**Background**
Many home cooks want pancakes and eggs one day and seared meat the next, but have room for one appliance. We want a countertop electric griddle that also grills, with a cover that holds in heat and spatter. It stands on the worktop, usually with its back to the wall and under wall cupboards. Sessions last up to an hour, several times a week, amid fat, steam and spills.

**Goals**
- A flat cooking surface and a ribbed one, each at least 340 x 220 mm inside its rim. They are never needed at the same time.
- Adjustable heat at the centre of the empty surface, from keep-warm at 100 °C or less to at least 180 °C.
- Fat runs off by itself from either surface. At least 1 litre is caught.
- Food stays visible under the cover. One hand opens the cover, and it stays open by itself.
- Everything that fat touches comes away without tools for washing in a sink, and no electrical control goes into the water. Any connection the user must undo lets go with one hand and 25 N or less.

**Constraints**
- Supply: a household outlet, 120 V and 15 A, for a polarised two-blade plug.
- Storage: 550 x 400 mm in plan, without the cord.
- Wall cupboards hang 460 mm above the worktop. The open cover may reach at most 15 mm behind the appliance.
- Mass: 6 kg or less, complete.
- Food load: 3 kg.
- Safety standard: UL 1026.
- Volume: 60,000 a year.
- The maker is a small-appliance factory. It has metal casting, pressing, machining, tube and wire work, welding, plastics and rubber moulding, plating, painting and coating, and assembly lines. It buys glass, ceramics, electrical components and fasteners from the usual trade suppliers.

**Design reasoning**

**Two surfaces in one footprint**

Two surfaces of 340 x 220 mm hardly fit next to each other. Side by side they need 440 x 340 mm of a 550 x 400 mm shelf, which leaves 60 mm of depth for rims, air gaps, walls and hinges; those take 106 mm here. Two exchangeable plates would fit, but a second 4 mm aluminium slab weighs 37.8 x 24.8 x 0.4 cm x 2.7 g/cm³ = 1.0 kg. With its own 0.24 kg heater it takes an estimated 5.7 kg appliance to about 6.9 kg.

So there is one plate, flat on one face and ribbed on the other, and the cook turns it over about its long axis. Everything that joins it to the rest must then be symmetric about its middle plane: handles, heater pins and temperature probe.

Cast iron would hold heat well, but in the slab alone it adds 375 cm³ x 4.5 g/cm³ = 1.7 kg. The plate is die-cast aluminium A380 with a non-stick coat.

**Where the heat is made**

A heater in the base would leave the plate a plain casting. But 1800 W from 1.65 m of 6.5 mm tube is about 53 kW/m². By radiation alone the sheath would have to reach about 700 °C, right where fat drips. Cast into the plate, the tube gives its heat to metal and stays near the plate's temperature.

At 120 V, 1800 W draws 15 A, all that the outlet allows. The tube lies on the middle plane in four long runs, each in the place of a rib at the 15.5 mm pitch, so its jackets serve as four of the fifteen ridges. It loops round two of the drain slots and so doesn't dam the fat. The coil begins only 20 mm from the tube's ends, so the metal round the probe heats in step with the face.

**Letting fat out of either face**

Five slots, 12 mm wide, and two small holes lie at the left end. The base's left handle seats are 3.6 mm lower than the right ones, which tilts the plate 0.5 degrees. Because the plate turns about its long axis, the slots stay on the left and either face falls toward them.

The drawn aluminium tray, 400 x 276 x 16 mm within its curled rim, nearly fills the tub. Being bright, it throws heat back up. It stands 6.5 mm above the plastic floor on silicone pads, and 20 vents let air in, with 2.5 mm collars to hold back spills. Between tray and floor lies a fixed liner of the same 0.8 mm sheet, which rests on the floor's posts and is held down by the pads' heads. Air from the vents passes under it and up round its edges. A well in each end sill leaves about 21 mm beside the tray's curled rim and 20 mm under it, so two hands can lift it out level.

**Hanging a hot plate in a plastic tub**

Only the handles touch the base. They are compression-moulded phenolic and stand off the plate on four stainless tubes, 12 mm long. Each tube passes about 16 W/mK x 40 mm² / 12 mm = 0.05 W/K; aluminium would pass roughly ten times that.

Between the handle screws, 174 mm apart, the plate grows about 174 x 22e-6 x 210 = 0.8 mm. Round holes would bend the screws at each heat-up. The handles have 5.6 x 6.4 mm slots, which let each screw move 1.1 mm outward where it needs 0.4 mm.

The base is injection moulded in PP-GF30 with 2.5 mm walls and 1 degree of draft. The plate hangs about 17 mm from its front wall, with the liner's upturned front between them as a heat shield.

**A control that stays out of the sink**

Thermostat, lamp and cord sit in a control that plugs into the right handle. A nickel-plated copper probe in a stainless sleeve reaches 44 mm into the plate on its middle plane. Two sprung sockets take the heater's 4 mm pins, 23 mm apart. Turning the plate over only swaps the pins, which a heater doesn't mind. The handle's pocket encloses the control's nose for at least 35 mm, so a knock bends neither probe nor pins.

Each socket has two phosphor bronze leaves. Bronze relaxes when hot, so a stainless spring gives 13 of the 19 N on each leaf. Four leaves at 19 N with a friction of up to 0.46 hold the control with about 35 N.

Pulling that out by the cord would wear the cord. A lever on the case has a 49 mm arm and a 16.5 mm finger, a ratio of 3, and drives an ejector 7.25 mm against the handle. Even if 0.9 mm of that is lost to play, the stroke ends with the sockets on the pins' tapered tips, where an estimated 5 N at most is left.

**A cover that opens against the wall**

A loose cover would have to be put down hot and dripping, so this one is hinged. The pane is 4 mm tempered glass, curved to a 400 mm radius.

Opened to 95 degrees, its back would stand 25 mm behind the base. It stops at 85.5 degrees, and with the pivots' play it reaches about 3 mm behind. The curve puts the lid's weight about 13 mm behind the pivots, which holds it open. Its top is then 422 mm above the worktop.

The pivots' ends have flats 3.8 mm apart, and the rear deck has 4.4 mm slits. The lid lifts out only when it is nearly upright; elsewhere it is captive. Silicone bushes keep the screws off the glass. The lid's fittings are injection-moulded PA6-GF30. Closed, the lid handle rests on the painted steel front trim.

**Processes at 60,000 a year**

- Plate: die cast round the heater, which stands on welded studs in the die. Ribs and slots need draft. The bosses are solid, for drilling and tapping.
- Handles and control case: compression-moulded phenolic, with no snaps because it is brittle.
- Knob, lever, ejector, scraper and lid fittings: injection moulding.
- Trim, socket leaves and their springs: progressive dies. The support inside the control: a compound die. Tray: drawn, trimmed and curled. Floor liner: blanked, pierced and flanged, with its edges deburred.
- Spacers, probe sleeve and glass bushes: cut from tube. Probe: cut from rod, flattened and plated. Ejector spring: coiled from wire. Foot and tray pads: one compression mould.
- Bought: heater, pane, thermostat with spindle and fuse, lamp, cord set with strain relief, splices, screws and washers.

**Order of assembly**

1. Press the foot pads into the base; fit the trim and fold its tabs; lay in the liner and press the tray pads through it.
2. Screw the handles to the coated plate through the spacers.
3. Bush the pane; screw on the hinge parts and the handle.
4. Join probe, sleeve, support and thermostat. Lay them in the lower case with sockets, lamp, cord, lever and ejector; close the case and press on the knob.
5. Lay in tray and plate, lower the upright lid into its seats and plug in the control.

**Check against the brief**

- Surfaces: met inside the rims, where 340 x 220 mm is asked. The flat one is 378 x 248 mm inside the rim, the ribbed one about 376 x 246 mm. The ribs cover at most 312 x 221 mm of it, so they alone fall 28 mm short of 340 mm. Whether the ribs themselves must span it is to be asked of the buyer; if so, the ribs must grow by those 28 mm, and plate and base by as much of it as doesn't fit inside the rim.
- Heat range: to be tested; estimated means are 88 and 208 °C, the upper one about 193 °C with the lower top setting named below.
- Fat: the fall is there on both faces; running off is to be tested. The tray holds about 1.7 litres to the brim, where 1 litre is asked: met.
- Cover: visible food, one-handed opening and staying open are met, by clear glass, a pane of 1.2 kg of which the hand lifts about half, and weight 13 mm behind the pivots.
- Washing: missed at the floor liner. Lid, plate and tray lift out without tools once the control is off, and the base that is left holds nothing electrical, so its fixed liner is washed with it. But fat gets under the liner, so it must be made to lift out too.
- Release force: 35 N of friction and 6 N from the ejector's return spring give about (35 + 6)/3 = 14 N, of 25 N; to be tested.
- Supply: met at 120 V, with a polarised NEMA 1-15P plug and no margin. A heater on the low side of its resistance tolerance would draw more than 15 A, so it is ordered at no less than 120 V / 15 A = 8 ohms, tolerance included, and most will heat a little slower. The current is to be tested.
- Storage: met with the control and its cord taken off, 498 x 354 mm of 550 x 400 mm. With the control in place the length is about 590 mm.
- Cupboard and wall: met, 422 mm high under 460 mm, and about 3 mm behind of the 15 mm allowed.
- Mass: estimated 5.7 kg, to be weighed.
- Food load: with all 3 kg at one corner, the lug there carries at most about 35 N. In shear that is 35 N / (14 x 16 mm) = 0.16 N/mm², where phenolic bears tens; the warm base is to be tested under it for an hour, the longest session.
- UL 1026: to be tested. Barriers give about 7 mm of creepage between sockets and probe.

Weak spots that stay open:
- The lid opens less than a right angle, and its handle then ends above the plate's rear rim. The tongues' stop must let it lean further back, within the 12 mm still free behind.
- The PA6 scraper melts at about 220 °C, so the plate must cool from its top setting first, until the scraper is moulded in something like the ejector's PPS-GF40, which melts at about 280 °C.
- Fat that gets under the floor liner can only be rinsed out, through the vents and the gap round its edges, as long as the liner is fixed.
- The closed pane's rear edge hangs right over the crest of the tray's rim, so some of what drips there lands on the floor liner; the tray's rim must reach further back.

**A hot front and a forgotten tray**

The appliance must not be released before all three of these are tested.
- With the thermostat's full range, the first heat-up may peak near 295 °C at the hottest spot, close to the coating's short-time limit of about 300 °C, above which harmful fumes come off. So the thermostat is calibrated on first samples to a lower top setting, which keeps that peak at 280 °C or less. This takes about 15 °C off the mean of 208 °C, which has 28 °C to give.
- Bare, the base's front wall may reach 125 °C of an allowed 130 °C with the lid shut and the plate empty, and that burns a hand. So the liner's front stands up as a heat shield, 352 mm wide, about 2 mm off the wall and ending 2 mm below the rim. With emissivities of 0.9 for plate and wall and 0.1 for the bright sheet, the resistance to radiation rises from 1.2 to 1.2 + 19 = 20.2, which lets through about a sixteenth. Hot air still brings heat, and the plate's last 16 mm at each end look past the shield at the tub's corners, so the wall is to be tested against UL 1026's touch limits. The tray lifts out past the shield with 1.4 mm to spare.
- Nothing prevents heating without the tray. Heat and fat would then reach a bare plastic floor and could start a fire, so the aluminium liner reaches past the plate's rim all round, with 4.7 mm of air beneath it. Its lip holds about 0.6 litres; more than that would run over onto the plastic, and a little may seep past the pads. It is to be tested with the tray left out.

design.py (build123d, millimetres) builds the pieces and their assembly, and ends with product, the parts list, where each made piece names the folder of its shop programs. Its other words: bodies: what moves as one, the first standing still; joins: how the copies of a body hold; joints: a tree, each at 0 in the pose drawn; after: joints that move first; holds_by: the pair that keeps a setting, or hand, or load; lifts_off: kept on by its weight, or free to be pulled out; stops: copies that meet at the end of a range; followers: pushed along until they touch; springs: their two ends; cables: drawn only; order: each copy with the way it comes from, and how far; show: about six seconds of the product at work; comes_out: pulls right out; beside: lies by the product; carries: the load of its use; yearly: how many are made in a year; spec: the ratings, loads, sizes and flows of such a product; turn: leaves its place by turning. Part 1 of 2:

FILE: design.py
"""Reversible electric grill and griddle, 120 V 1800 W, with glass lid, plug-in control and scraper."""
from functools import cache
from math import cos, radians, sin, tan

from build123d import *


DRAFT = 1
SIDES = (-1, 1)

# Base. Plans: z, half length at the front and at the rear, front y, rear y, front and rear corner radius
WALL = 2.5
SKIRT_Z, BELT_Z, RIM_Z, BACK_Z = 16, 52, 91, 104
BELT_Y, TOP_Y = -161.5, -149.5
PLANS = [(SKIRT_Z, 233.5, 240, -163.5, 188, 45, 66), (BELT_Z, 231.5, 238, BELT_Y, 186.5, 43, 64), (BACK_Z, 211, 233.5, TOP_Y, 183, 24, 60)]
TUB_X, TUB_FRONT, TUB_REAR, TUB_R, LEDGE_R, LEDGE_Z = 211, -145, 151, 20, 33, 79
FLOOR_Z = SKIRT_Z + WALL
SKYLINE = [(-210, RIM_Z), (-121, RIM_Z), (-110.5, 76), (-109, 42), (109, 42), (110.5, 80), (122, 80), (124, BACK_Z), (210, BACK_Z)]
CHANNEL_FRONT, CHANNEL_REAR, CHANNEL_Z, LIP_Z, STEP_Y, BLUNT_Z = 154, 167, 85.5, 97.5, 153.5, 74
SEAT_PLAY_X, SEAT_PLAY_Y, SEAT_FLARE = 2.3, 1.8, 4
LID_PLAY, SWING_Y, ROOF_X, SLIT_W = 1.5, 172.5, 197, 4.4
FRONT_FEET, REAR_FEET = ([(s * x, y) for s in SIDES] for x, y in ((182, -137), (160, 165)))
FOOT_D, FOOT_BORE, PAD_D, PAD_H, SPRUE_D = 16, 11, 19, 3, 5
VENT_PITCH, VENT_COUNT, VENT_YS, VENT_L, VENT_W, COLLAR_H = 78, 5, (-136, -45, 45, 136), 26, 8, 2.5

# Front trim
TRIM_T, TRIM_BEND_R, TRIM_L, TRIM_H, TRIM_R, TRIM_TAPER, TRIM_BACK = 0.6, 0.6, 380, 38, 15, 3, TUB_FRONT - 0.5
TAB_XS, TAB_W, TAB_LEG, RELIEF_W, RELIEF_H = (-140, 0, 140), 10, 5, 0.8, 2
FRONT_SLOPE = 13
RIM_Y = BELT_Y + (RIM_Z - BELT_Z) * tan(radians(FRONT_SLOPE))

# Drip tray
TRAY_L, TRAY_W, TRAY_H, TRAY_T, TRAY_R, TRAY_SLOPE, TRAY_Z = 400, 276, 16, 0.8, 30, 20, 25
TRAY_FLANGE, CURL_R, CURL_ANGLE, DIMPLE_H = 3, 1, 200, 2
TRAY_Y, DIMPLES = (TUB_FRONT + TUB_REAR) / 2, [(sx * 120, sy * 105) for sx in SIDES for sy in SIDES]
WELL_X, WELL_W, WELL_R = 227, 80, 10  # finger wells in the sills
TRAY_POSTS, POST_Z = [(x, TRAY_Y + y) for x, y in DIMPLES], TRAY_Z + DIMPLE_H - PAD_H

# Floor liner, of the tray's sheet. It rests on the posts of the tray's pads, whose heads hold it down; its front stands up as a heat shield
LINER_T, LINER_L, LINER_R, LINER_BEND, LINER_LIP, LINER_REAR = TRAY_T, 398, 21, 2, 6.6, 147
SHIELD_Y, SHIELD_TOP, LINER_HOLE = -142, 89, FOOT_BORE + 1.4  # the pads' barbs pass the holes
LINER_Z = POST_Z - LINER_T

# Plate, about the plane that it is turned over in
MID_Z, FALL = 65, 0.5  # the left seats are lower, so that either face falls toward the drains
PLATE_L, PLATE_W, RIM_H, RIM_T, FACE_Z, SLAB_T, CAST_DRAFT = 384, 254, 12, 3.6, 5.5, 4, 3
FLANGE_W, FLANGE_Y, FLANGE_T = 10, 75, 3.5
DRAIN_X, DRAIN_W, DRAINS, DRAIN_HOLE_Y = -166, 12, [(0, 24), (-41, 37), (41, 37), (-102, 20), (102, 20)], 77
RIB_PITCH, RIB_END, RIB_W, RIB_Z, JACKET_Z = 15.5, 160, 4.2, -5.2, -5
RIB_STARTS = {0: -152, 2: -152, 3: -152, 4: -130, 5: -112, 7: -152}  # from the middle outward; short ones leave a gutter to the drains
HEATER_RUN_YS = (6 * RIB_PITCH, RIB_PITCH)  # its jacket stands in for these ribs
HEATER_D, HEATER_TURN_XS, HEATER_GAP_YS, PIN_D, PIN_Y = 6.5, (168, -106, 130), (66, 17.25), 4, 11.5
PIN_TIP = 222.5  # the release lever's stroke backs the sockets onto the pins' tapered tips, where they let go
COLD_END = 20  # the coil begins just inside the rim, so that it heats the probe's boss in step with the face
STUD_XS, STUD_Y, STUD_D, STUD_SPLAY = (-100, -28, 44, 116), 42, 2, 55
PROBE_MOUTH, PROBE_BOSS_D = 199, 12
PROBE_HOLE, PROBE_DEPTH, PROBE_LEAD_IN = 8.1, 46, 10
SPACER_Y, SPACER_D, SPACER_WALL, SPACER_X, SPACER_L, SPACER_BOSS_D, SPACER_SINK = 87, 10, 1.5, 195, 12, 14, 1
SPACER_SEATS = [(sx, sy * SPACER_Y) for sx in SIDES for sy in SIDES]
HANDLE_THREAD, HANDLE_THREAD_L, TAP_DRILL, TAP_DRILL_L, WASHER_T = 5, 12.5, 4.2, 15, 0.5

# Plate handles
HANDLE_X = SPACER_X + SPACER_L
HANDLE_L, HANDLE_END_H, BAND_L, BAND_W, BAND_H, GRIP_H, GRIP_END_H = 216, 24, 192, 14, 40, 32, 19
HANDLE_W, BOW_R, LUG_L, LUG_H, SOCKET_FLOOR, SCREW_FLOOR = 42, 600, 5, 16, 3, 4
SCREW_SLOT_W, SCREW_SLIDE = 5.6, 0.8
FINGER_BAYS, SOCKET_BAYS = [(-78, -45), (-42, 42), (45, 78)], [(-78, -56), (-53, -30), (30, 53), (56, 78)]

# Lid. The pane is an arc about PANE_AXIS (y, z); angles rise from the level
PANE_R, PANE_T, PANE_AXIS, PANE_ANGLES, PANE_HALF_WIDTHS = 400, 4, (-217.5, 227), (-16.3, 24.6), (213, 205)
HINGE_ANGLE, GRIP_ANGLE, LID_SWING = -13, 22, 85.52
HINGE_SCREW_XS, SMALL_SCREW_XS, SMALL_SCREW_Y, GRIP_SCREW_X = (145, 195.5), (144, 176.5), -28, 42
BLOCK_X0, BLOCK_X1, TAB_X1, BLOCK_TOP, BLOCK_T, COVER_T = 131, 216.5, 189, 20, 4.5, 3
BLOCK_R, WING_STEP, PANE_EDGE, WING_END = 15, -19, -25, -29
KNEE_Y, PIVOT_DROP, PIVOT_D = -34, 6.6, 6
TONGUE_L, TONGUE_ANGLE, TONGUE_INSET, PIVOT_TIP_X, PIVOT_FLATS = 16.3, -8, 1.2, 203, 3.8
BUSH_D, BUSH_BORE, GLASS_SCREW_Z, SMALL_SCREW_Z = 8, 4, 6.8, 2.7
GRIP_W, GRIP_BOTTOM, SCOOP_Y0, SCOOP_Y1, SCOOP_Z = 116, -21, 23.5, 53, 10.5
COVER_Z = -PANE_T - COVER_T

# Control, from the face of its nose along the probe's axis
CONTROL_X = HANDLE_X + SOCKET_FLOOR
CASE_L, CASE_W, CASE_H, CASE_FLOOR, CASE_SIDE, NOSE_L = 109, 50, 9.5, 2, 3, 23
KNOB_X, KNOB_D, KNOB_Z0, KNOB_Z1, KNOB_RANGE, TICK_STEP = 59, 37, 11.5, 22.5, (-90, 180), 45
TURRET_D, TURRET_Z, SPINDLE_D, SPINDLE_FLAT, SPINDLE_Z, KNURL_BITE = 32, 13.5, 6, 1.5, 20, 0.1
STACK_X, STACK_H, FLAT_L, FLAT_END, SUPPORT_T, FRAME_GAP, BACKSTOP_D = 37, 5.6, 12, 43, 0.8, 0.8, 4
PROBE_D, PROBE_CHAMFER, SLEEVE_WALL = 7, 1.2, 0.5
FLAT_T, PROBE_TIP = 0.4 * PROBE_D, PROBE_MOUTH - PROBE_DEPTH + 2 - CONTROL_X
SLEEVE_D, SLEEVE_X = PROBE_D + 2 * SLEEVE_WALL, PROBE_TIP + PROBE_CHAMFER
SLEEVE_L = NOSE_L - 2 - SLEEVE_X
WING_SCREWS, NOSE_SCREW, CORD_SCREW, CASE_SCREW_Z, BOSS_D = [(71.5, -14), (71.5, 14)], (33, 18.5), (94.5, 11), -6, 9
CASE_SCREWS = [*WING_SCREWS, NOSE_SCREW, CORD_SCREW]
LIP_H, LIP_T, NOSE_WALL = 1.5, 1.5, 2
CLIP_T, CLIP_R, CLIP_H, CLIP_X, CLIP_REACH, CLIP_LAND, CLIP_PRELOAD = 0.8, 2.4, 6.5, 20, 12, 3, 0.4
CLIP_HEEL, CLIP_KNEE, TAIL_W, TAIL_L, SHOULDER_X, SHOULDER_R, WELD_L = (-2, CLIP_T / 2), (-5.5, 2.9), 2.8, 7.5, -0.1, 0.4, 4
BACKING_T, BACKING_R, BACKING_W, BACKING_SLOT, BACKING_BITE, BACKING_FREE = 0.6, 2.4, 11.8, (TAIL_W + 0.3, 2 * CLIP_T + 0.3), 0.3, 2
POCKET_Y, POCKET_Z = CLIP_H / 2 + 0.25, BACKING_W / 2 + 0.2
LEVER_AT, LEVER_L, LEVER_ANGLE, LEVER_SWING, LEVER_TOP, HUB_D, POST_D, EAR_Z = (52, -32), 49, -18, 25.4, 6, 13, 8, -5.5
FINGER_L, FINGER_W, FINGER_H, FINGER_ANGLE = 16.5, 5, 6, -22
FINGER_TIP = FINGER_L * sin(radians(LEVER_SWING / 2)), FINGER_L * cos(radians(LEVER_SWING / 2))
EJECTOR_Y, EJECTOR_D, EJECTOR_HEAD, EJECTOR_HEAD_D = -18, 3, 7.5, 7
EJECTOR_END, EJECTOR_STROKE = LEVER_AT[0] + FINGER_TIP[0] - FINGER_W / 2, 2 * FINGER_TIP[0]
SPRING_D, SPRING_WIRE, SPRING_L = 5, 0.5, EJECTOR_END - EJECTOR_HEAD - NOSE_L
LAMP_AT, LAMP_L, LAMP_W, LAMP_Z, LAMP_H = (86, -13), 13, 6, 2.2, 5
SPLICE_X, SPLICE_L, SPLICE_D, LINK_D = 83, 12, 4.5, 2.1
CORE_D, GUARD_NECK, GUARD_L = 3.9, 11, 20  # HPN 16 AWG, rated 15 A: 3.9 x 7.8

# Scraper
SCRAPER_L, SCRAPER_W, SCRAPER_WAIST, SCRAPER_T, NOTCH_W, NOTCH_DEPTH, NOTCH_COUNT = 195, 79, 38, 5, 12, 10, 5
SCRAPER_EDGE = 0.6


def drafted(plan, z0, z1, draft=DRAFT):
    """A prism that has this plan at z0 and narrows toward z1."""
    face = plan.faces()[0]
    prism = Solid.extrude_taper(face if face.normal_at().Z > 0 else -face, (0, 0, abs(z1 - z0)), draft)
    return (prism if z1 > z0 else prism.mirror(Plane.XY)).moved(Pos(0, 0, z0))


def outline(*corners):
    """A plan through corners (x, y) or (x, y, radius)."""
    with BuildSketch() as plan:
        Polygon(*[c[:2] for c in corners], align=None)
        for x, y, radius in (c for c in corners if len(c) == 3 and c[2]):
            fillet(plan.vertices().sort_by_distance((x, y, 0))[0], radius)
    return plan.sketch


def pad(x0, x1, y0, y1, z0, z1, r=0, draft=DRAFT):
    """A drafted block or pocket; peg and oblong are its round and slot-shaped kin."""
    return drafted(outline((x0, y0, r), (x1, y0, r), (x1, y1, r), (x0, y1, r)), z0, z1, draft)


def peg(x, y, d, z0, z1, draft=DRAFT):
    return Solid.make_cone(d / 2, d / 2 - abs(z1 - z0) * tan(radians(draft)), abs(z1 - z0), Plane((x, y, z0), z_dir=(0, 0, z1 - z0)))


def oblong(x, y, length, width, angle, z0, z1, draft=DRAFT):
    with BuildSketch() as plan, Locations((x, y)):
        SlotOverall(length, width, rotation=angle)
    return drafted(plan.sketch, z0, z1, draft)


def rod(d, x0, x1, y=0, z=0):
    return Solid.make_cylinder(d / 2, x1 - x0, Plane.YZ.offset(x0)).moved(Pos(0, y, z))


def polar(length, angle, start=(0, 0)):
    return start[0] + length * cos(radians(angle)), start[1] + length * sin(radians(angle))


def bent(points, t, r):
    """The section of a strip whose middle runs through the points, with bends of inner radius r."""
    with BuildSketch() as strip:
        with BuildLine() as middle:
            FilletPolyline(*points, radius=r + t / 2)
        line = middle.wire()
        left, right = (line.offset_2d(t / 2, side=side, closed=False) for side in (Side.LEFT, Side.RIGHT))
        ends = [Edge.make_line(p, min(right @ 0, right @ 1, key=lambda q: (q - p).length)) for p in (left @ 0, left @ 1)]
        make_face([*left.edges(), *right.edges(), *ends])
    return strip.sketch


def on_pane(angle):
    """A frame on the pane's inner face: y toward its free edge, z toward the food."""
    return Plane((0, *polar(PANE_R, angle, PANE_AXIS)), x_dir=(1, 0, 0), z_dir=(0, *polar(-1, angle))).location


HINGE, GRIP = on_pane(HINGE_ANGLE), on_pane(GRIP_ANGLE)
(PIVOT_Y, PIVOT_Z), TONGUE_TIP = (polar(-length, TONGUE_ANGLE, (KNEE_Y, BLOCK_T / 2)) for length in (PIVOT_DROP, TONGUE_L))
PIVOT = (HINGE * Pos(0, PIVOT_Y, PIVOT_Z)).position
PLATE = Pos(0, 0, MID_Z) * Rot(Y=-FALL)
CONTROL = PLATE * Pos(CONTROL_X, 0, 0)


def base_form(inset):
    """The base's upper face as a solid, set in by so much."""
    with BuildPart() as form:
        for z, xf, xr, yf, yr, rf, rr in PLANS:
            xf, xr, yf, yr, rf, rr = xf - inset, xr - inset, yf + inset, yr - inset, rf - inset, rr - inset
            with BuildSketch(Plane.XY.offset(z)):
                add(outline((-xf, yf, rf), (xf, yf, rf), (xr, yr, rr), (-xr, yr, rr)))
        loft(ruled=True)
        with BuildSketch(Plane.YZ):  # front rim, handle recesses and raised rear wall
            add(outline(*[(*p, 2) for p in SKYLINE], (210, 120), (-210, 120)))
            if inset:
                offset(amount=inset)
        extrude(amount=250, both=True, mode=Mode.SUBTRACT)
        if not inset:
            for z in (RIM_Z, BACK_Z):
                fillet([e for e in form.edges().filter_by_position(Axis.Z, z - 0.01, z + 0.01) if abs(e.center().Y) > 140], 0.8)
        seat_x, seat_y = HANDLE_X + BAND_W + SEAT_PLAY_X, HANDLE_L / 2 + LUG_L + SEAT_PLAY_Y
        slot_x, groove = TAB_X1 - TONGUE_INSET + LID_PLAY, PIVOT_D / 2 + 0.25
        pockets = [
            (-TUB_X, TUB_X, TUB_FRONT, TUB_REAR, LEDGE_Z, TUB_R, DRAFT),
            (-TUB_X, TUB_X, TUB_FRONT, TUB_REAR, FLOOR_Z, LEDGE_R, DRAFT),  # leaves a ledge in each corner
            (-WELL_X, WELL_X, TRAY_Y - WELL_W / 2, TRAY_Y + WELL_W / 2, FLOOR_Z, WELL_R, DRAFT),  # fingers reach under both ends of the tray
            (-250, 250, -seat_y, 0, BLUNT_Z, 0, DRAFT),  # blunts the front seats where they break through the sloping wall
            (-TAB_X1 - LID_PLAY, TAB_X1 + LID_PLAY, TUB_REAR - 6, CHANNEL_REAR - 4, LIP_Z, 0, DRAFT),
            (-slot_x, slot_x, CHANNEL_FRONT, CHANNEL_REAR, CHANNEL_Z, 0, DRAFT),  # its front wall stops the open lid's tongues
            (-BLOCK_X1 - LID_PLAY, BLOCK_X1 + LID_PLAY, TUB_REAR - 17, STEP_Y, LIP_Z, 0, DRAFT),  # step in the rear corners
        ]
        for s in SIDES:
            seat_z = (PLATE * Pos(s * HANDLE_X, 0, -LUG_H / 2)).position.Z
            pockets += [(*sorted((0, s * seat_x)), -seat_y, seat_y, seat_z, 1, DRAFT),  # seats for a handle's lugs, with room for the hot plate to grow
                        (*sorted((s * (BLOCK_X0 - LID_PLAY), s * slot_x)), PIVOT.Y, SWING_Y, CHANNEL_Z, 0, DRAFT),  # room for the tongue's swing
                        (*sorted((s * BLOCK_X0, s * ROOF_X)), PIVOT.Y - groove, PIVOT.Y + groove, PIVOT.Z - PIVOT_D / 2, 0, 0.5)]  # the pivot's seat
        for x0, x1, y0, y1, z, r, draft in pockets:
            add(pad(x0 - inset, x1 + inset, y0 - inset, y1 + inset, BACK_Z + 1, z - inset, r + inset, draft), mode=Mode.SUBTRACT)
        x, y = seat_x + SEAT_FLARE + 1.1 * inset, seat_y + SEAT_FLARE + 1.1 * inset
        add(pad(-x, x, 0, y, LEDGE_Z + 2, LEDGE_Z - 10, draft=25), mode=Mode.SUBTRACT)  # leads the lugs into the rear seats
    return form.part


TAB_Z = RIM_Z - TRIM_H * cos(radians(FRONT_SLOPE))
WINDOW_Y, WINDOW_H = BELT_Y + 3.4, 14


VENTS = [((k - VENT_COUNT // 2) * VENT_PITCH, y) for k in range(VENT_COUNT) for y in VENT_YS]


def base_openings():
    """Through the floor: the vents, and the bores for the tray's pads. Through the rear deck: the slits that let the upright lid out."""
    slits = [pad(*sorted((s * (ROOF_X - 2), s * (PIVOT_TIP_X + LID_PLAY + 0.3))), PIVOT.Y - SLIT_W / 2, PIVOT.Y + SLIT_W / 2, BACK_Z, BACK_Z - WALL) for s in SIDES]
    return [*slits, *[oblong(*at, VENT_L, VENT_W, 0, FLOOR_Z + COLLAR_H, SKIRT_Z) for at in VENTS], *[peg(*at, FOOT_BORE, POST_Z, SKIRT_Z, 0.5) for at in TRAY_POSTS]]


def pivot_windows():
    """Open each seat's end, so that the pivot's tip reaches under the deck."""
    return [pad(*sorted((s * (ROOF_X - 0.8), s * (ROOF_X + 5))), PIVOT.Y - 4.2, PIVOT.Y + 7.5, BACK_Z - 13, BACK_Z - WALL, draft=3) for s in SIDES]


def base_foot(x, y, top):
    return peg(x, y, FOOT_D + 2 * (top - PAD_H) * tan(radians(0.5)), top, PAD_H, 0.5) - peg(x, y, FOOT_BORE, PAD_H, top, 0.5)


def make_base():
    windows = [pad(x - TAB_W / 2 - 0.5, x + TAB_W / 2 + 0.5, BELT_Y - 2, BELT_Y + 9, TAB_Z + WINDOW_H - 1, TAB_Z - 0.7) for x in TAB_XS]
    with BuildPart() as base:
        add(base_form(0))
        add([base_form(WALL), *windows, *pivot_windows()], mode=Mode.SUBTRACT)
        add([oblong(*at, VENT_L + 4, VENT_W + 4, 0, FLOOR_Z, FLOOR_Z + COLLAR_H) for at in VENTS])  # collars keep spills off the counter
        add([peg(*at, FOOT_D, FLOOR_Z, LINER_Z) for at in TRAY_POSTS])
        add(base_openings(), mode=Mode.SUBTRACT)
        add(peg(0, 0, SPRUE_D, SKIRT_Z, PAD_H, 1.5))  # stub of the sprue, which is cut off level with the feet
        add([base_foot(*at, SKIRT_Z) for at in FRONT_FEET])
        for x, y in REAR_FEET:  # under the hinges, tied to the tub by a rib
            add([base_foot(x, y, CHANNEL_Z - WALL), pad(x - 1.2, x + 1.2, TUB_REAR, y - FOOT_BORE / 2 - 0.5, CHANNEL_Z - 1, FLOOR_Z, draft=0.5)])
    return base.part


TRIM_FACE = Plane((0, RIM_Y, RIM_Z), x_dir=(1, 0, 0), z_dir=(0, *polar(-1, -FRONT_SLOPE)))


def trim_path(folded):
    """The middle of the sheet through a pair of tabs, as (y, z)."""
    knee = (RIM_Y - 0.4 * TRIM_T, RIM_Z + TRIM_T / 2)
    heel = polar(TRIM_T / 2 - TRIM_H, 90 - FRONT_SLOPE, knee)
    toe = polar(WALL + TRIM_T + 0.2, -FRONT_SLOPE, heel)
    back = (TUB_FRONT + 1, knee[1])
    if folded:
        return [polar(TAB_LEG, -90, toe), toe, heel, knee, back, polar(TAB_LEG, -90, back)]
    return [polar(TAB_LEG - 0.2, -FRONT_SLOPE, toe), heel, knee, polar(TAB_LEG - 0.4, 0, back)]

def make_front_trim(folded=True):
    """Painted strip on the front wall. Its tabs go in straight and are folded behind the wall and the rim."""
    _, heel, knee, _ = trim_path(False)
    x, y = TRIM_L / 2, -TRIM_H
    with BuildPart() as trim:
        with BuildSketch(Plane.YZ):
            add(bent([polar(-1, 90 - FRONT_SLOPE, heel), knee, (TRIM_BACK, knee[1])], TRIM_T, TRIM_BEND_R))
        extrude(amount=x, both=True)
        with BuildSketch(TRIM_FACE):
            add(outline((x, 5), (-x, 5), (-x, -1), (TRIM_TAPER - x, y, TRIM_R), (x - TRIM_TAPER, y, TRIM_R), (x, -1)))
            with Locations([(at, y) for at in TAB_XS]):  # reliefs beside the lower tabs
                Rectangle(TAB_W + 2 * RELIEF_W, 2 * RELIEF_H, mode=Mode.SUBTRACT)
        extrude(amount=10, both=True, mode=Mode.INTERSECT)
        with BuildSketch(*[Plane.YZ.offset(at) for at in TAB_XS]):
            add(bent(trim_path(folded), TRIM_T, TRIM_BEND_R))
        extrude(amount=TAB_W / 2, both=True)
    return trim.part


def make_foot_pad():
    with BuildPart() as foot:
        add(peg(0, 0, PAD_D, PAD_H, 0, 5))
        fillet(foot.edges().sort_by(Axis.Z)[0], 1)
        add([peg(0, 0, FOOT_BORE, PAD_H, PAD_H + 2), *[peg(0, 0, FOOT_BORE + 1, PAD_H + z, PAD_H + z + 3, 13) for z in (2, 5)]])  # stem with two barbs
        add(peg(0, 0, 6.5, PAD_H + 8, PAD_H), mode=Mode.SUBTRACT)
    return foot.part


def tray_form(inset):
    """All that lies above the tray's underside, set in by so much."""
    less = inset * tan(radians(45 - TRAY_SLOPE / 2))
    x, y = TRAY_L / 2 - less, TRAY_W / 2 - less
    with BuildPart() as form:
        add(pad(-x, x, -y, y, TRAY_H + inset, inset, TRAY_R - less, TRAY_SLOPE))
        fillet(form.edges().group_by(Axis.Z)[0], 5 - inset)
        with Locations((0, 0, TRAY_H + inset)):
            Box(TRAY_L + 80, TRAY_W + 80, 20, align=(Align.CENTER, Align.CENTER, Align.MIN))
        fillet(form.faces().filter_by(Plane.XY).sort_by(Axis.Z)[1].inner_wires()[0].edges(), 3.5 + inset)
        for s in SIDES:  # stiffening cross
            add(oblong(0, 0, 340, 14, s * 30, inset, inset + 1.5, 60), mode=Mode.SUBTRACT)
        add([peg(*at, PAD_D + 2 * DIMPLE_H + 0.8 * inset, inset, inset + DIMPLE_H, 45) for at in DIMPLES], mode=Mode.SUBTRACT)  # they nest on the pads
    return form.part

def make_drip_tray(curled=True):
    """Bright, so that it throws the plate's heat back; it nearly fills the tub and takes what drips off the closed lid, but for some at the lid's rear edge."""
    flange = TRAY_FLANGE + (0 if curled else radians(CURL_ANGLE) * (CURL_R + TRAY_T / 2))
    with BuildPart() as tray:
        with BuildSketch() as plan:
            RectangleRounded(TRAY_L + 2 * flange, TRAY_W + 2 * flange, TRAY_R + flange)
        extrude(amount=TRAY_H + 5)
        add(tray_form(0), mode=Mode.INTERSECT)
        add(tray_form(TRAY_T), mode=Mode.SUBTRACT)
        if curled:
            with BuildSketch(Plane.XZ), Locations((TRAY_L / 2 + flange, TRAY_H - CURL_R)):
                Circle(CURL_R + TRAY_T)
                Circle(CURL_R, mode=Mode.SUBTRACT)
                Polygon((0, 0), (0, 9), (-9, 9), polar(9, 90 - CURL_ANGLE), align=None, mode=Mode.SUBTRACT)
            sweep(path=plan.wire())
    return tray.part


def liner_form(inset):
    """All that lies above the floor liner's underside, up to its lip, set in by so much."""
    with BuildPart() as form:
        with BuildSketch(Plane.XY.offset(LINER_Z + inset)), Locations((0, (SHIELD_Y + LINER_REAR) / 2)):
            RectangleRounded(LINER_L - 2 * inset, LINER_REAR - SHIELD_Y - 2 * inset, LINER_R - inset)
        extrude(amount=LINER_LIP)
        fillet(form.edges().group_by(Axis.Z)[0], LINER_BEND - inset)
    return form.part


def make_floor_liner():
    """Keeps heat and fat off the plastic floor if the tray is forgotten, and the plate's heat off the front wall."""
    x, low = LINER_L / 2 - LINER_R - 2, LINER_Z + LINER_LIP / 2
    with BuildPart() as liner:
        add(liner_form(0))
        add(liner_form(LINER_T), mode=Mode.SUBTRACT)
        with BuildSketch(Plane.XZ.offset(-SHIELD_Y - LINER_T)):  # heat shield
            add(outline((-x, low), (x, low), (x, SHIELD_TOP, 8), (-x, SHIELD_TOP, 8)))
        extrude(amount=LINER_T)
        with Locations([(*at, LINER_Z) for at in TRAY_POSTS]):
            Cylinder(LINER_HOLE / 2, 4 * LINER_T, mode=Mode.SUBTRACT)
    return liner.part


def heater_path(end):
    """Four runs on the ribs' pitch. It loops round two drain slots, so that it dams no grease; its ends and its middle turn lie round the probe."""
    r, tight, (x, left, right) = 2 * RIB_PITCH, 2 * HEATER_D, HEATER_TURN_XS
    (outer, inner), (outer_run, inner_run) = HEATER_GAP_YS, HEATER_RUN_YS
    with BuildLine() as path:
        Line((end, PIN_Y), (x + tight, PIN_Y))
        RadiusArc((x + tight, PIN_Y), (x, PIN_Y + tight), tight)
        Line((x, PIN_Y + tight), (x, outer_run - r))
        RadiusArc((x, outer_run - r), (x - r, outer_run), -r)
        Line((x - r, outer_run), (left, outer_run))
        for run, gap in ((outer_run, outer), (inner_run, inner)):
            jog = TangentArc((left, run), ((left + DRAIN_X + 6) / 2, (run + gap) / 2), tangent=(-1, 0))
            TangentArc(jog @ 1, (DRAIN_X + 6, gap), tangent=jog % 1)
            Line((DRAIN_X + 6, gap), (DRAIN_X, gap))
        RadiusArc((DRAIN_X, outer), (DRAIN_X - tight, outer - tight), -tight)
        Line((DRAIN_X - tight, outer - tight), (DRAIN_X - tight, inner + tight))
        RadiusArc((DRAIN_X - tight, inner + tight), (DRAIN_X, inner), -tight)
        Line((left, inner_run), (right, inner_run))
        mirror(about=Plane.XZ)
        ThreePointArc((right, inner_run), (right + inner_run, 0), (right, -inner_run))
    return path.wire()


def jacket_section():
    """The aluminium round the heater, about the tube's axis."""
    bead, top = HEATER_D / 2 + 2, FACE_Z - SLAB_T + 0.5
    return outline((-bead - 0.2, top), (-bead + 0.3, JACKET_Z, 4.2), (bead - 0.3, JACKET_Z, 4.2), (bead + 0.2, top))


def heater_studs():
    """Welded to the sheath in splayed pairs, they centre it in the die's groove, where the melt presses it down. Their tips end flush in the jacket's flanks."""
    with BuildPart() as pair:
        for s in SIDES:
            Cylinder(STUD_D / 2, HEATER_D, rotation=(s * STUD_SPLAY, 0, 0), align=(Align.CENTER, Align.CENTER, Align.MAX))
        with BuildSketch(Plane.YZ):
            add(jacket_section())
            Circle(HEATER_D / 2 - 0.5, mode=Mode.SUBTRACT)
        extrude(amount=STUD_D, both=True, mode=Mode.INTERSECT)
    along = [Pos(x, s * y) for x in STUD_XS for y in HEATER_RUN_YS for s in SIDES]
    across = [Pos(x, s * STUD_Y) * Rot(Z=90) for x in (DRAIN_X - 2 * HEATER_D, HEATER_TURN_XS[0]) for s in SIDES]
    return [place * stud for place in along + across for stud in pair.solids()]


@cache
def make_heater():
    end = HANDLE_X - 1
    with BuildPart() as heater:
        with BuildSketch(Plane.YZ.offset(end)), Locations((PIN_Y, 0)):
            Circle(HEATER_D / 2)
        sweep(path=heater_path(end))
        add(heater_studs())
        for s in SIDES:  # ceramic beads and contact pins
            add([rod(HEATER_D - 0.5, end, CONTROL_X - 0.5, s * PIN_Y), Rot(Y=90) * peg(0, s * PIN_Y, PIN_D, PIN_TIP - 3, PIN_TIP, 17)])
            add(rod(PIN_D, end, PIN_TIP - 3, s * PIN_Y))
    return heater.part


def plate_well(z0, z1):
    x, y = PLATE_L / 2 - RIM_T + 1.3, PLATE_W / 2 - RIM_T + 1.3
    return pad(-x, x, -y, y, z0, z1, 3, 6)


@cache
def plate_casting():
    """With the heater's room and the holes still filled."""
    x, y, under, bead = PLATE_L / 2, PLATE_W / 2, FACE_Z - SLAB_T, HEATER_D / 2 + 2
    ribs = {s * k * RIB_PITCH: start for k, start in RIB_STARTS.items() for s in SIDES}
    with BuildPart() as plate:
        add([pad(-x, x, -y, y, 0, s * RIM_H, 5, 2) for s in SIDES])
        flanges = [(-x - FLANGE_W, 0, -FLANGE_Y, FLANGE_Y), (0, x + FLANGE_W, -FLANGE_Y, -PIN_Y), (0, x + FLANGE_W, PIN_Y, FLANGE_Y)]  # toward the handles
        add([pad(*flange, 0, s * FLANGE_T / 2, 2, CAST_DRAFT) for flange in flanges for s in SIDES])
        add([plate_well(RIM_H, FACE_Z), plate_well(-RIM_H, under)], mode=Mode.SUBTRACT)
        fillet([e for f in plate.faces().filter_by(Plane.XY).sort_by(SortBy.AREA)[-2:] for e in f.edges()], 1.5)
        add([oblong((start + RIB_END) / 2, at, RIB_END - start, RIB_W, 0, under, RIB_Z, 5.5) for at, start in ribs.items()])  # grill ribs
        roots = [e for w in plate.faces().filter_by(Plane.XY).sort_by(SortBy.AREA)[-2].inner_wires() for e in w.edges()]
        fillet(roots + plate.edges().filter_by_position(Axis.Z, RIB_Z - 0.01, RIB_Z + 0.01), 0.8)
        with BuildSketch(Plane.YZ.offset(x - 2)), Locations((PIN_Y, 0)):  # jacket round the heater
            add(jacket_section())
        sweep(path=heater_path(x - 2))
        for s, at in SPACER_SEATS:  # a boss with a flat, sunk seat for each spacer
            add([oblong(s * (x - 8.5), at, 15, 10, 0, under, -4.8, CAST_DRAFT), rod(SPACER_BOSS_D, *sorted((s * (x - 1), s * (SPACER_X + SPACER_SINK))), at)])
            add(rod(SPACER_D + 0.3, *sorted((s * SPACER_X, s * HANDLE_X)), at), mode=Mode.SUBTRACT)
        collars = [rod(2 * bead, x - 2, x + FLANGE_W + 1, s * PIN_Y) for s in SIDES]
        webs = [pad(x - 2, PROBE_MOUTH - 0.5, -PIN_Y, PIN_Y, 0, s * 4, draft=CAST_DRAFT) for s in SIDES]
        add([*collars, *webs, rod(PROBE_BOSS_D, x - 1.5, PROBE_MOUTH), pad(PROBE_MOUTH - PROBE_DEPTH - 5, x - 1, -6.8, 6.8, under, -6.2, 2, CAST_DRAFT)])
        drains = [oblong(DRAIN_X, at, length, DRAIN_W, 90, FACE_Z, under, 6) for at, length in DRAINS]
        add(drains + [peg(DRAIN_X, s * DRAIN_HOLE_Y, 9, FACE_Z, under, 6) for s in SIDES], mode=Mode.SUBTRACT)
    return plate.part


def make_plate():
    with BuildPart() as plate:
        add(plate_casting())
        add(make_heater(), mode=Mode.SUBTRACT)
        with Locations(Plane.YZ.offset(PROBE_MOUTH)):
            CounterSinkHole(PROBE_HOLE / 2, PROBE_LEAD_IN / 2, PROBE_DEPTH, 90)
        for d, depth in ((HANDLE_THREAD, HANDLE_THREAD_L), (TAP_DRILL, TAP_DRILL_L)):
            add([rod(d, *sorted((s * SPACER_X, s * (SPACER_X - depth))), at) for s, at in SPACER_SEATS], mode=Mode.SUBTRACT)
    return plate.part


def tube_length(d, wall, length):
    with BuildPart() as tube:
        with BuildSketch():
            Circle(d / 2)
            Circle(d / 2 - wall, mode=Mode.SUBTRACT)
        extrude(amount=length)
    return tube.part


def make_spacer():
    return tube_length(SPACER_D, SPACER_WALL, SPACER_L)


def lens(length, end_height, height):
    with BuildSketch() as plan:
        with BuildLine():
            for s in SIDES:
                ThreePointArc((-length / 2, s * end_height / 2), (0, s * height / 2), (length / 2, s * end_height / 2))
                Line((s * length / 2, -end_height / 2), (s * length / 2, end_height / 2))
        make_face()
    return plan.sketch


@cache
def handle_body():
    """Alike both ways up: x along it, z away from the plate."""
    x, inner, y = HANDLE_L / 2, BAND_L / 2, HANDLE_END_H / 2
    with BuildPart() as handle:
        add(drafted(lens(BAND_L + 2, HANDLE_END_H - 0.6, BAND_H), 0, BAND_W))
        chamfer(handle.edges().group_by(Axis.Z)[-1], 0.6)
        add(drafted(lens(BAND_L + 4, GRIP_END_H, GRIP_H), 0, HANDLE_W + 1))  # the grip runs into the end blocks
        for s in SIDES:
            add(pad(*sorted((s * inner, s * x)), -y, y, 0, HANDLE_W, 2))  # end blocks
        add(pad(-x - LUG_L, x + LUG_L, -LUG_H / 2, LUG_H / 2, 0, BAND_W, 1, 0.5))  # lugs that lie in the base
        with Locations((0, 0, HANDLE_W - BOW_R)):
            Cylinder(BOW_R, 2 * BAND_H, rotation=(90, 0, 0), mode=Mode.INTERSECT)
        for s in SIDES:  # the screws move outward in slots as the plate heats; cold, the slots' inner ends centre the handle
            slot = oblong(s * (SPACER_Y + SCREW_SLIDE / 2), 0, SCREW_SLOT_W + SCREW_SLIDE, SCREW_SLOT_W, 0, SCREW_FLOOR, 0)
            add([peg(s * SPACER_Y, 0, 13, HANDLE_W, SCREW_FLOOR), slot], mode=Mode.SUBTRACT)
    return handle.part


def make_plain_handle():
    hollow = drafted(lens(BAND_L, GRIP_END_H - 7, GRIP_H - 7), HANDLE_W, 0)
    with BuildPart() as handle:
        add(handle_body())
        add([hollow & pad(x0, x1, -BAND_H, BAND_H, HANDLE_W, SCREW_FLOOR) for x0, x1 in FINGER_BAYS], mode=Mode.SUBTRACT)
    return handle.part


def make_socket_handle():
    hollow = drafted(lens(BAND_L, HANDLE_END_H - 8, BAND_H - 8), 0, BAND_W - 4) + drafted(lens(BAND_L, GRIP_END_H - 7, GRIP_H - 7), 0, HANDLE_W)
    with BuildPart() as handle:
        add(handle_body())
        add([hollow & pad(x0, x1, -BAND_H, BAND_H, 0, HANDLE_W - 9) for x0, x1 in SOCKET_BAYS], mode=Mode.SUBTRACT)
        x, y = CASE_W / 2 + 0.8, CASE_H + 0.8
        add(pad(-x, x, -y, y, HANDLE_W, SOCKET_FLOOR, 1.5, 0.5), mode=Mode.SUBTRACT)  # carries the control, so that a knock doesn't bend the probe
        add([peg(s * PIN_Y, 0, 7.6, SOCKET_FLOOR, 0) for s in SIDES], mode=Mode.SUBTRACT)
        add([peg(0, 0, SLEEVE_D + 1, SOCKET_FLOOR, 0), peg(0, 0, SLEEVE_D + 4.6, SOCKET_FLOOR, 0, 40)], mode=Mode.SUBTRACT)  # funnel for the probe
        with Locations((0, 0, SOCKET_FLOOR + KNOB_X)):  # scallop for the knob
            Cylinder(KNOB_D / 2 + 5, BAND_H, rotation=(90, 0, 0), mode=Mode.SUBTRACT)
        for s in SIDES:  # index mark for the dial
            add(pad(-1.2, 1.2, *sorted((s * (BAND_H / 2 - 1), s * BAND_H)), BAND_W, 0), mode=Mode.SUBTRACT)
    return handle.part


def pane_drum(inner, outer):
    """The ring that the pane is part of, in a frame on its inner face."""
    with BuildPart() as drum:
        with BuildSketch(Plane.YZ), Locations((0, PANE_R)):
            Circle(outer)
            Circle(inner, mode=Mode.SUBTRACT)
        extrude(amount=250, both=True)
    return drum.part


GLASS_HOLES = [HINGE * Pos(s * x, 0) for s in SIDES for x in HINGE_SCREW_XS] + [GRIP * Pos(s * GRIP_SCREW_X, 0) for s in SIDES]


def make_pane():
    with BuildPart() as pane:
        with BuildSketch(Plane.YZ), Locations(PANE_AXIS):
            Circle(PANE_R + PANE_T)
            Circle(PANE_R, mode=Mode.SUBTRACT)
            Polygon((0, 0), *[polar(2 * PANE_R, a) for a in PANE_ANGLES], align=None, mode=Mode.INTERSECT)
        extrude(amount=max(PANE_HALF_WIDTHS), both=True)
        x0, x1 = PANE_HALF_WIDTHS
        z0, z1 = (polar(PANE_R + PANE_T, angle, PANE_AXIS)[1] for angle in PANE_ANGLES)
        with BuildSketch(Plane.XZ):
            add(outline((-x0, z0 - 0.5, 5), (x0, z0 - 0.5, 5), (x1, z1 + 0.5, 6), (-x1, z1 + 0.5, 6)))
        extrude(amount=-PANE_R, mode=Mode.INTERSECT)
        with Locations(GLASS_HOLES):
            Cylinder(BUSH_D / 2, 3 * PANE_T, mode=Mode.SUBTRACT)
    return pane.part


def make_glass_bush():
    return tube_length(BUSH_D, (BUSH_D - BUSH_BORE) / 2, PANE_T)


def glass_clamp(plan, screw_xs):
    """A plate on the inner face of the pane, with a raised seat for each screw."""
    with BuildPart() as clamp:
        add(drafted(plan, 0, BLOCK_T))
        fillet(clamp.edges().group_by(Axis.Z)[-1], 0.8)
        add(pane_drum(PANE_R, PANE_R + PANE_T) & Solid.make_box(500, 60, 9, Plane((-250, PANE_EDGE, -PANE_T))), mode=Mode.SUBTRACT)
        for x in screw_xs:
            add([peg(x, 0, 14, BLOCK_T, BLOCK_T + 1, 8), peg(x, 0, 11, BLOCK_T, GLASS_SCREW_Z + 2.7, 3)])
            add([peg(x, 0, 7.6, GLASS_SCREW_Z + 2.7, GLASS_SCREW_Z), peg(x, 0, 4, GLASS_SCREW_Z, -1)], mode=Mode.SUBTRACT)
    return clamp.part


def glass_backer(plan, screw_xs):
    """A plate on the outer face of the pane, with a blind boss for each screw."""
    with BuildPart() as backer:
        add(drafted(plan, COVER_Z, -1))
        add(pane_drum(PANE_R - 9, PANE_R + PANE_T), mode=Mode.SUBTRACT)
        for x in screw_xs:
            add(peg(x, 0, 8.5, COVER_Z, GLASS_SCREW_Z - 21.5, 3))
            add(peg(x, 0, 3, -3, GLASS_SCREW_Z - 19.8, 0.5), mode=Mode.SUBTRACT)
    return backer.part


@cache
def make_right_hinge_block():
    """The pivot turns in its seat, and the tongue stops the lid past centre. The pivot's flatted tip passes the slit in the deck only when the lid is upright."""
    low, mid = KNEE_Y + 1, BLOCK_T / 2
    plan = outline((BLOCK_X0, BLOCK_TOP, BLOCK_R), (BLOCK_X0, low, 1), (TAB_X1, low, 1), (TAB_X1, WING_STEP), (BLOCK_X1, WING_STEP, 1.5), (BLOCK_X1, BLOCK_TOP, 1.5))
    with BuildPart() as block:
        add(glass_clamp(plan, HINGE_SCREW_XS))
        add(pad(TAB_X1 - 1, BLOCK_X1 - 0.1, PANE_EDGE, WING_STEP + 2, 0.8, 2.4))
        with BuildSketch(Plane.YZ.offset(BLOCK_X0 + TONGUE_INSET)):  # tongue
            add(bent([(KNEE_Y + 2.5, mid), (KNEE_Y, mid), TONGUE_TIP], BLOCK_T, 2))
            with Locations(TONGUE_TIP):
                Circle(mid)
        extrude(amount=TAB_X1 - BLOCK_X0 - 2 * TONGUE_INSET)
        add(rod(PIVOT_D, TAB_X1 - 6.5, PIVOT_TIP_X, PIVOT_Y, PIVOT_Z))
        with BuildSketch(Plane.YZ.offset(PIVOT_TIP_X)), Locations(Pos(PIVOT_Y, PIVOT_Z) * Rot(Z=-HINGE_ANGLE)):  # flats
            Rectangle(2 * PIVOT_D, 2 * PIVOT_D)
            Rectangle(2 * PIVOT_D, PIVOT_FLATS, mode=Mode.SUBTRACT)
        extrude(amount=ROOF_X - LID_PLAY - 0.3 - PIVOT_TIP_X, mode=Mode.SUBTRACT)
        for x in SMALL_SCREW_XS:
            add([peg(x, SMALL_SCREW_Y, 6.2, BLOCK_T, SMALL_SCREW_Z), peg(x, SMALL_SCREW_Y, 3.2, SMALL_SCREW_Z, -1)], mode=Mode.SUBTRACT)
    return block.part


@cache
def make_right_hinge_cover():
    low = SMALL_SCREW_Y - 3.5
    plan = outline((BLOCK_X0, BLOCK_TOP, BLOCK_R), (BLOCK_X0, low, 1.5), (TAB_X1, low, 1), (TAB_X1, WING_END), (BLOCK_X1, WING_END, 1.5), (BLOCK_X1, BLOCK_TOP, 1.5))
    with BuildPart() as cover:
        add(glass_backer(plan, HINGE_SCREW_XS))
        add(pad(BLOCK_X0 + 0.5, BLOCK_X1 - 0.5, WING_END + 0.5, PANE_EDGE - 0.5, -PANE_T, 0))  # ledge under the pane's edge
        for x in SMALL_SCREW_XS:
            add([peg(x, SMALL_SCREW_Y, 6.4, -PANE_T, 0), peg(x, SMALL_SCREW_Y, 6.4, COVER_Z, COVER_Z - 2)])
            add(peg(x, SMALL_SCREW_Y, 2.5, 0, SMALL_SCREW_Z - 10.1, 0.5), mode=Mode.SUBTRACT)
    return cover.part


def make_left_hinge_block():
    return make_right_hinge_block().mirror(Plane.YZ)


def make_left_hinge_cover():
    return make_right_hinge_cover().mirror(Plane.YZ)


def grip_plan(top):
    x = GRIP_W / 2
    return outline((-x, top), (-x, GRIP_BOTTOM, 11), (x, GRIP_BOTTOM, 11), (x, top))


def scoop_side(inset):
    """The lid handle seen from its side, as a long prism: its nose leans and is rounded."""
    with BuildPart() as prism:
        with BuildSketch(Plane.YZ):
            y, z = SCOOP_Y1 - 1.2 * inset, COVER_Z + inset
            add(outline((-60, z), (y + (z - SCOOP_Z) / 2, z, 10 - inset), (y, SCOOP_Z), (y, 60), (-60, 60)))
        extrude(amount=GRIP_W, both=True)
    return prism.part

def make_lid_handle():
    x = GRIP_W / 2
    with BuildPart() as handle:
        add(pad(-x, x, SCOOP_Y0, SCOOP_Y1 + 2, COVER_Z, SCOOP_Z))
        add(scoop_side(0), mode=Mode.INTERSECT)
        add(pad(2.8 - x, x - 2.8, SCOOP_Y0 + 2.8, SCOOP_Y1, SCOOP_Z, COVER_Z, 1.5) & scoop_side(COVER_T), mode=Mode.SUBTRACT)
        add(glass_backer(grip_plan(SCOOP_Y0 + 1), (-GRIP_SCREW_X, GRIP_SCREW_X)))
    return handle.part


def make_backing_plate():
    with BuildPart() as backing:
        add(glass_clamp(grip_plan(SCOOP_Y0 - 0.2), (-GRIP_SCREW_X, GRIP_SCREW_X)))
        for s in SIDES:
            add(oblong(s * GRIP_SCREW_X, SCOOP_Y0 - 3.8, 7, 4, 0, BLOCK_T, BLOCK_T + 2, 10))
    return backing.part


def case_plan(inset=0, start=0):
    x, y, r = CASE_L - inset, CASE_W / 2 - inset, 20 - inset
    return outline((start, -y, max(4 - inset, 0)), (x, -y, r), (x, y, r), (start, y, max(4 - inset, 0)))


def case_envelope(side):
    """The outside of the upper (1) or lower (-1) half of the control."""
    with BuildPart() as shape:
        add(drafted(case_plan(), 0, side * CASE_H, 2))
        fillet(shape.edges().group_by(Axis.Z)[-1 if side > 0 else 0], 1.5 if side > 0 else 3.5)
        if side > 0:
            add([peg(KNOB_X, 0, KNOB_D + 1, CASE_H, KNOB_Z0 - 0.5, 5), peg(KNOB_X, 0, TURRET_D, CASE_H, TURRET_Z)])
            start, end = 180 + KNOB_RANGE[1], 540 + KNOB_RANGE[0]  # the knob's rib meets this lug at both ends
            lug = [(11, start + 7.5), (14, start + 5.9), (14.8, start + 32), (14.8, end - 32), (14, end - 5.9), (11, end - 7.5), (11.5, end - 32), (11.5, start + 32)]
            add(drafted(outline(*[polar(r, angle, (KNOB_X, 0)) for r, angle in lug]), TURRET_Z, TURRET_Z + 3))
        else:
            add(drafted(ear_plan(), EAR_Z, -CASE_H, 2))
    return shape.part


def ear_plan():
    x, y = LEVER_AT
    return outline((x - 11, -21), (x - 8, y - 7, 6), (x + 9, y - 7, 7), (x + 16, -21))

def case_half(side):
    inside = side * (CASE_H - CASE_FLOOR)
    with BuildPart() as half:
        add(case_envelope(side))
        add(drafted(case_plan(CASE_SIDE, NOSE_L), 0, inside), mode=Mode.SUBTRACT)
        add(rod(SLEEVE_D + 0.4, -1, NOSE_L + 1), mode=Mode.SUBTRACT)
        for y in (-PIN_Y, PIN_Y):  # pin mouth, socket pocket and way for the tails
            add([rod(PIN_D + 0.8, -1, CLIP_X, y), rod(TAIL_W + 1, CLIP_X, NOSE_L + 1, y)], mode=Mode.SUBTRACT)
            add(pad(NOSE_WALL, CLIP_X + BACKING_T + 0.3, y - POCKET_Y, y + POCKET_Y, 0, side * POCKET_Z), mode=Mode.SUBTRACT)
        add(rod(EJECTOR_D + 0.4, -1, NOSE_L + 1, EJECTOR_Y), mode=Mode.SUBTRACT)
        add(rod(GUARD_NECK, CASE_L - CASE_SIDE - 1, CASE_L + 1), mode=Mode.SUBTRACT)
        with BuildSketch(), Locations(Pos(*LEVER_AT) * Rot(Z=FINGER_ANGLE)):  # slot for the lever's finger; its rear side is the rest stop
            Polygon((FINGER_W / 2, 0), (FINGER_W / 2, FINGER_L), (-FINGER_W - 5, FINGER_L), (-FINGER_W + 1.5, 0), align=None)
        extrude(amount=side * (FINGER_H / 2 + 0.3), mode=Mode.SUBTRACT)
        add(pad(66, 92, -CASE_W, 1.2 - CASE_W / 2, 0, side * 6.4), mode=Mode.SUBTRACT)  # recess for the squeezed lever
        for x, y in WING_SCREWS:
            add(peg(x, y, BOSS_D, inside, -FLAT_T / 2 - SUPPORT_T * (side < 0)))
        x, y = NOSE_SCREW
        add([peg(*CORD_SCREW, BOSS_D, inside, 0), pad(NOSE_L - 1, x + BOSS_D / 2, y - BOSS_D / 2, CASE_W / 2 - 2, inside, 0, 1)])
        add([pad(x - 1, x + 1, -4.8, 4.8, inside, 0) for x in (SPLICE_X + 3, SPLICE_X + SPLICE_L - 3)])  # cradles for the cord's splices
        add(pad(SPLICE_X, SPLICE_X + SPLICE_L, -SPLICE_D / 2 - 0.1, SPLICE_D / 2 + 0.1, 0, side * SPLICE_D), mode=Mode.SUBTRACT)
    return half.part


def make_upper_case():
    with BuildPart() as case:
        add(case_half(1))
        add(peg(KNOB_X, 0, TURRET_D - 4, CASE_H - CASE_FLOOR, TURRET_Z - CASE_FLOOR), mode=Mode.SUBTRACT)
        add(peg(KNOB_X, 0, SPINDLE_D + 0.6, TURRET_Z - CASE_FLOOR, TURRET_Z), mode=Mode.SUBTRACT)
        add(oblong(*LAMP_AT, 10.4, 3.4, 0, CASE_H - CASE_FLOOR, CASE_H), mode=Mode.SUBTRACT)
        add(pad(NOSE_WALL, NOSE_L + 1, -SLEEVE_D / 2 - 1, SLEEVE_D / 2 + 1, 0, SLEEVE_D / 2 + 0.2), mode=Mode.SUBTRACT)
        for s in SIDES:  # room for the lower half's barriers
            add(pad(NOSE_WALL, NOSE_L + 1, *sorted((s * SLEEVE_D / 2, s * (PIN_Y - POCKET_Y + 0.2))), 0, POCKET_Z), mode=Mode.SUBTRACT)
        for x, y in CASE_SCREWS:
            add(peg(x, y, 2.6, -FLAT_T / 2, CASE_SCREW_Z + 13.8, 0.5), mode=Mode.SUBTRACT)
    return case.part


def case_screw_holes():
    return [h for x, y in CASE_SCREWS for h in (peg(x, y, 6.2, -CASE_H, CASE_SCREW_Z), peg(x, y, 3.3, CASE_SCREW_Z, 0))]


def case_lip():
    """Stands inside the upper half's wall: it locates the halves and closes their seam."""
    floor = CASE_FLOOR - CASE_H
    with BuildPart() as lip:
        add([drafted(case_plan(CASE_SIDE - 0.5), 0, floor), drafted(case_plan(CASE_SIDE + 0.15), 0, LIP_H)])
        add(drafted(case_plan(CASE_SIDE + 0.15 + LIP_T, -5), LIP_H, floor), mode=Mode.SUBTRACT)
        gaps = [(-9, NOSE_SCREW[0] + BOSS_D, 0, CASE_W), (-9, LEVER_AT[0] + 11, -CASE_W, 1), (0, CASE_L + 9, -10, 10)]  # at the nose, the lever and the cord
        add([pad(*gap, LIP_H, floor) for gap in gaps], mode=Mode.SUBTRACT)
    return lip.part


def make_lower_case():
    floor, under_support, (x, y) = CASE_FLOOR - CASE_H, -FLAT_T / 2 - SUPPORT_T, LAMP_AT
    with BuildPart() as case:
        add([case_half(-1), case_lip(), peg(*LEVER_AT, POST_D, EAR_Z, LEVER_TOP - 2.5, 0.5)])
        for s in SIDES:  # barriers between the probe and the live sockets and their tails, for 7 mm of creepage
            add(pad(NOSE_WALL + 0.2, NOSE_L, *sorted((s * (SLEEVE_D / 2 + 0.2), s * (PIN_Y - POCKET_Y))), 0, POCKET_Z - 0.2))
            add(oblong(CLIP_X + TAIL_L - 0.5, s * (PIN_Y - 4), 12.5, 2.2, s * 14, floor, POCKET_Z - 0.2))
        # A post locates the support and backs the thermostat while the knob is pressed on; a rib keeps the neutral link in its channel
        add([peg(KNOB_X, 0, 2 * BACKSTOP_D, floor, under_support), peg(KNOB_X, 0, BACKSTOP_D, under_support, FLAT_T / 2 + FRAME_GAP)])
        add(pad(WING_X - 5, WING_X + 5, 2.5, 4.5, floor, under_support))
        for grow, z0, z1, mode in ((1.8, floor, LAMP_Z + 1.5, Mode.ADD), (0.15, LAMP_Z + 1.5, LAMP_Z, Mode.SUBTRACT), (-1, LAMP_Z, floor, Mode.SUBTRACT)):
            add(pad(x - LAMP_L / 2 - grow, x + LAMP_L / 2 + grow, y - LAMP_W / 2 - grow, y + LAMP_W / 2 + grow, z0, z1, 1), mode=mode)  # the lamp's nest
        add(case_screw_holes(), mode=Mode.SUBTRACT)
    return case.part


def make_knob():
    with BuildPart() as knob:
        add([peg(0, 0, KNOB_D, KNOB_Z0, KNOB_Z0 + 2), peg(0, 0, KNOB_D - 0.8, KNOB_Z0, KNOB_Z1, 1.5)])
        fillet(knob.edges().sort_by(Axis.Z)[-1], 1.8)
        add(peg(0, 0, 21, KNOB_Z1, KNOB_Z1 - 0.3, 30), mode=Mode.SUBTRACT)
        add(peg(0, 0, TURRET_D + 0.8, KNOB_Z0, SPINDLE_Z, 2), mode=Mode.SUBTRACT)
        add([peg(0, 0, SPINDLE_D + 4, SPINDLE_Z, TURRET_Z + 0.5), pad(-TURRET_D / 2 - 0.8, -4, -1.5, 1.5, SPINDLE_Z, TURRET_Z + 0.8)])
        with BuildSketch(Plane.XY.offset(SPINDLE_Z)):  # the spindle's knurl cuts into this bore
            Circle(SPINDLE_D / 2 - KNURL_BITE)
            split(bisect_by=Plane.YZ.offset(SPINDLE_FLAT), keep=Keep.BOTTOM)
        extrude(amount=TURRET_Z - SPINDLE_Z, mode=Mode.SUBTRACT)
        with BuildSketch(Plane.XY.offset(KNOB_Z1)), PolarLocations(13.5, 7, 180 - KNOB_RANGE[1], 7 * TICK_STEP):  # off, warm and five heats
            Rectangle(4, 1)
        extrude(amount=-0.4, mode=Mode.SUBTRACT)
    return knob.part
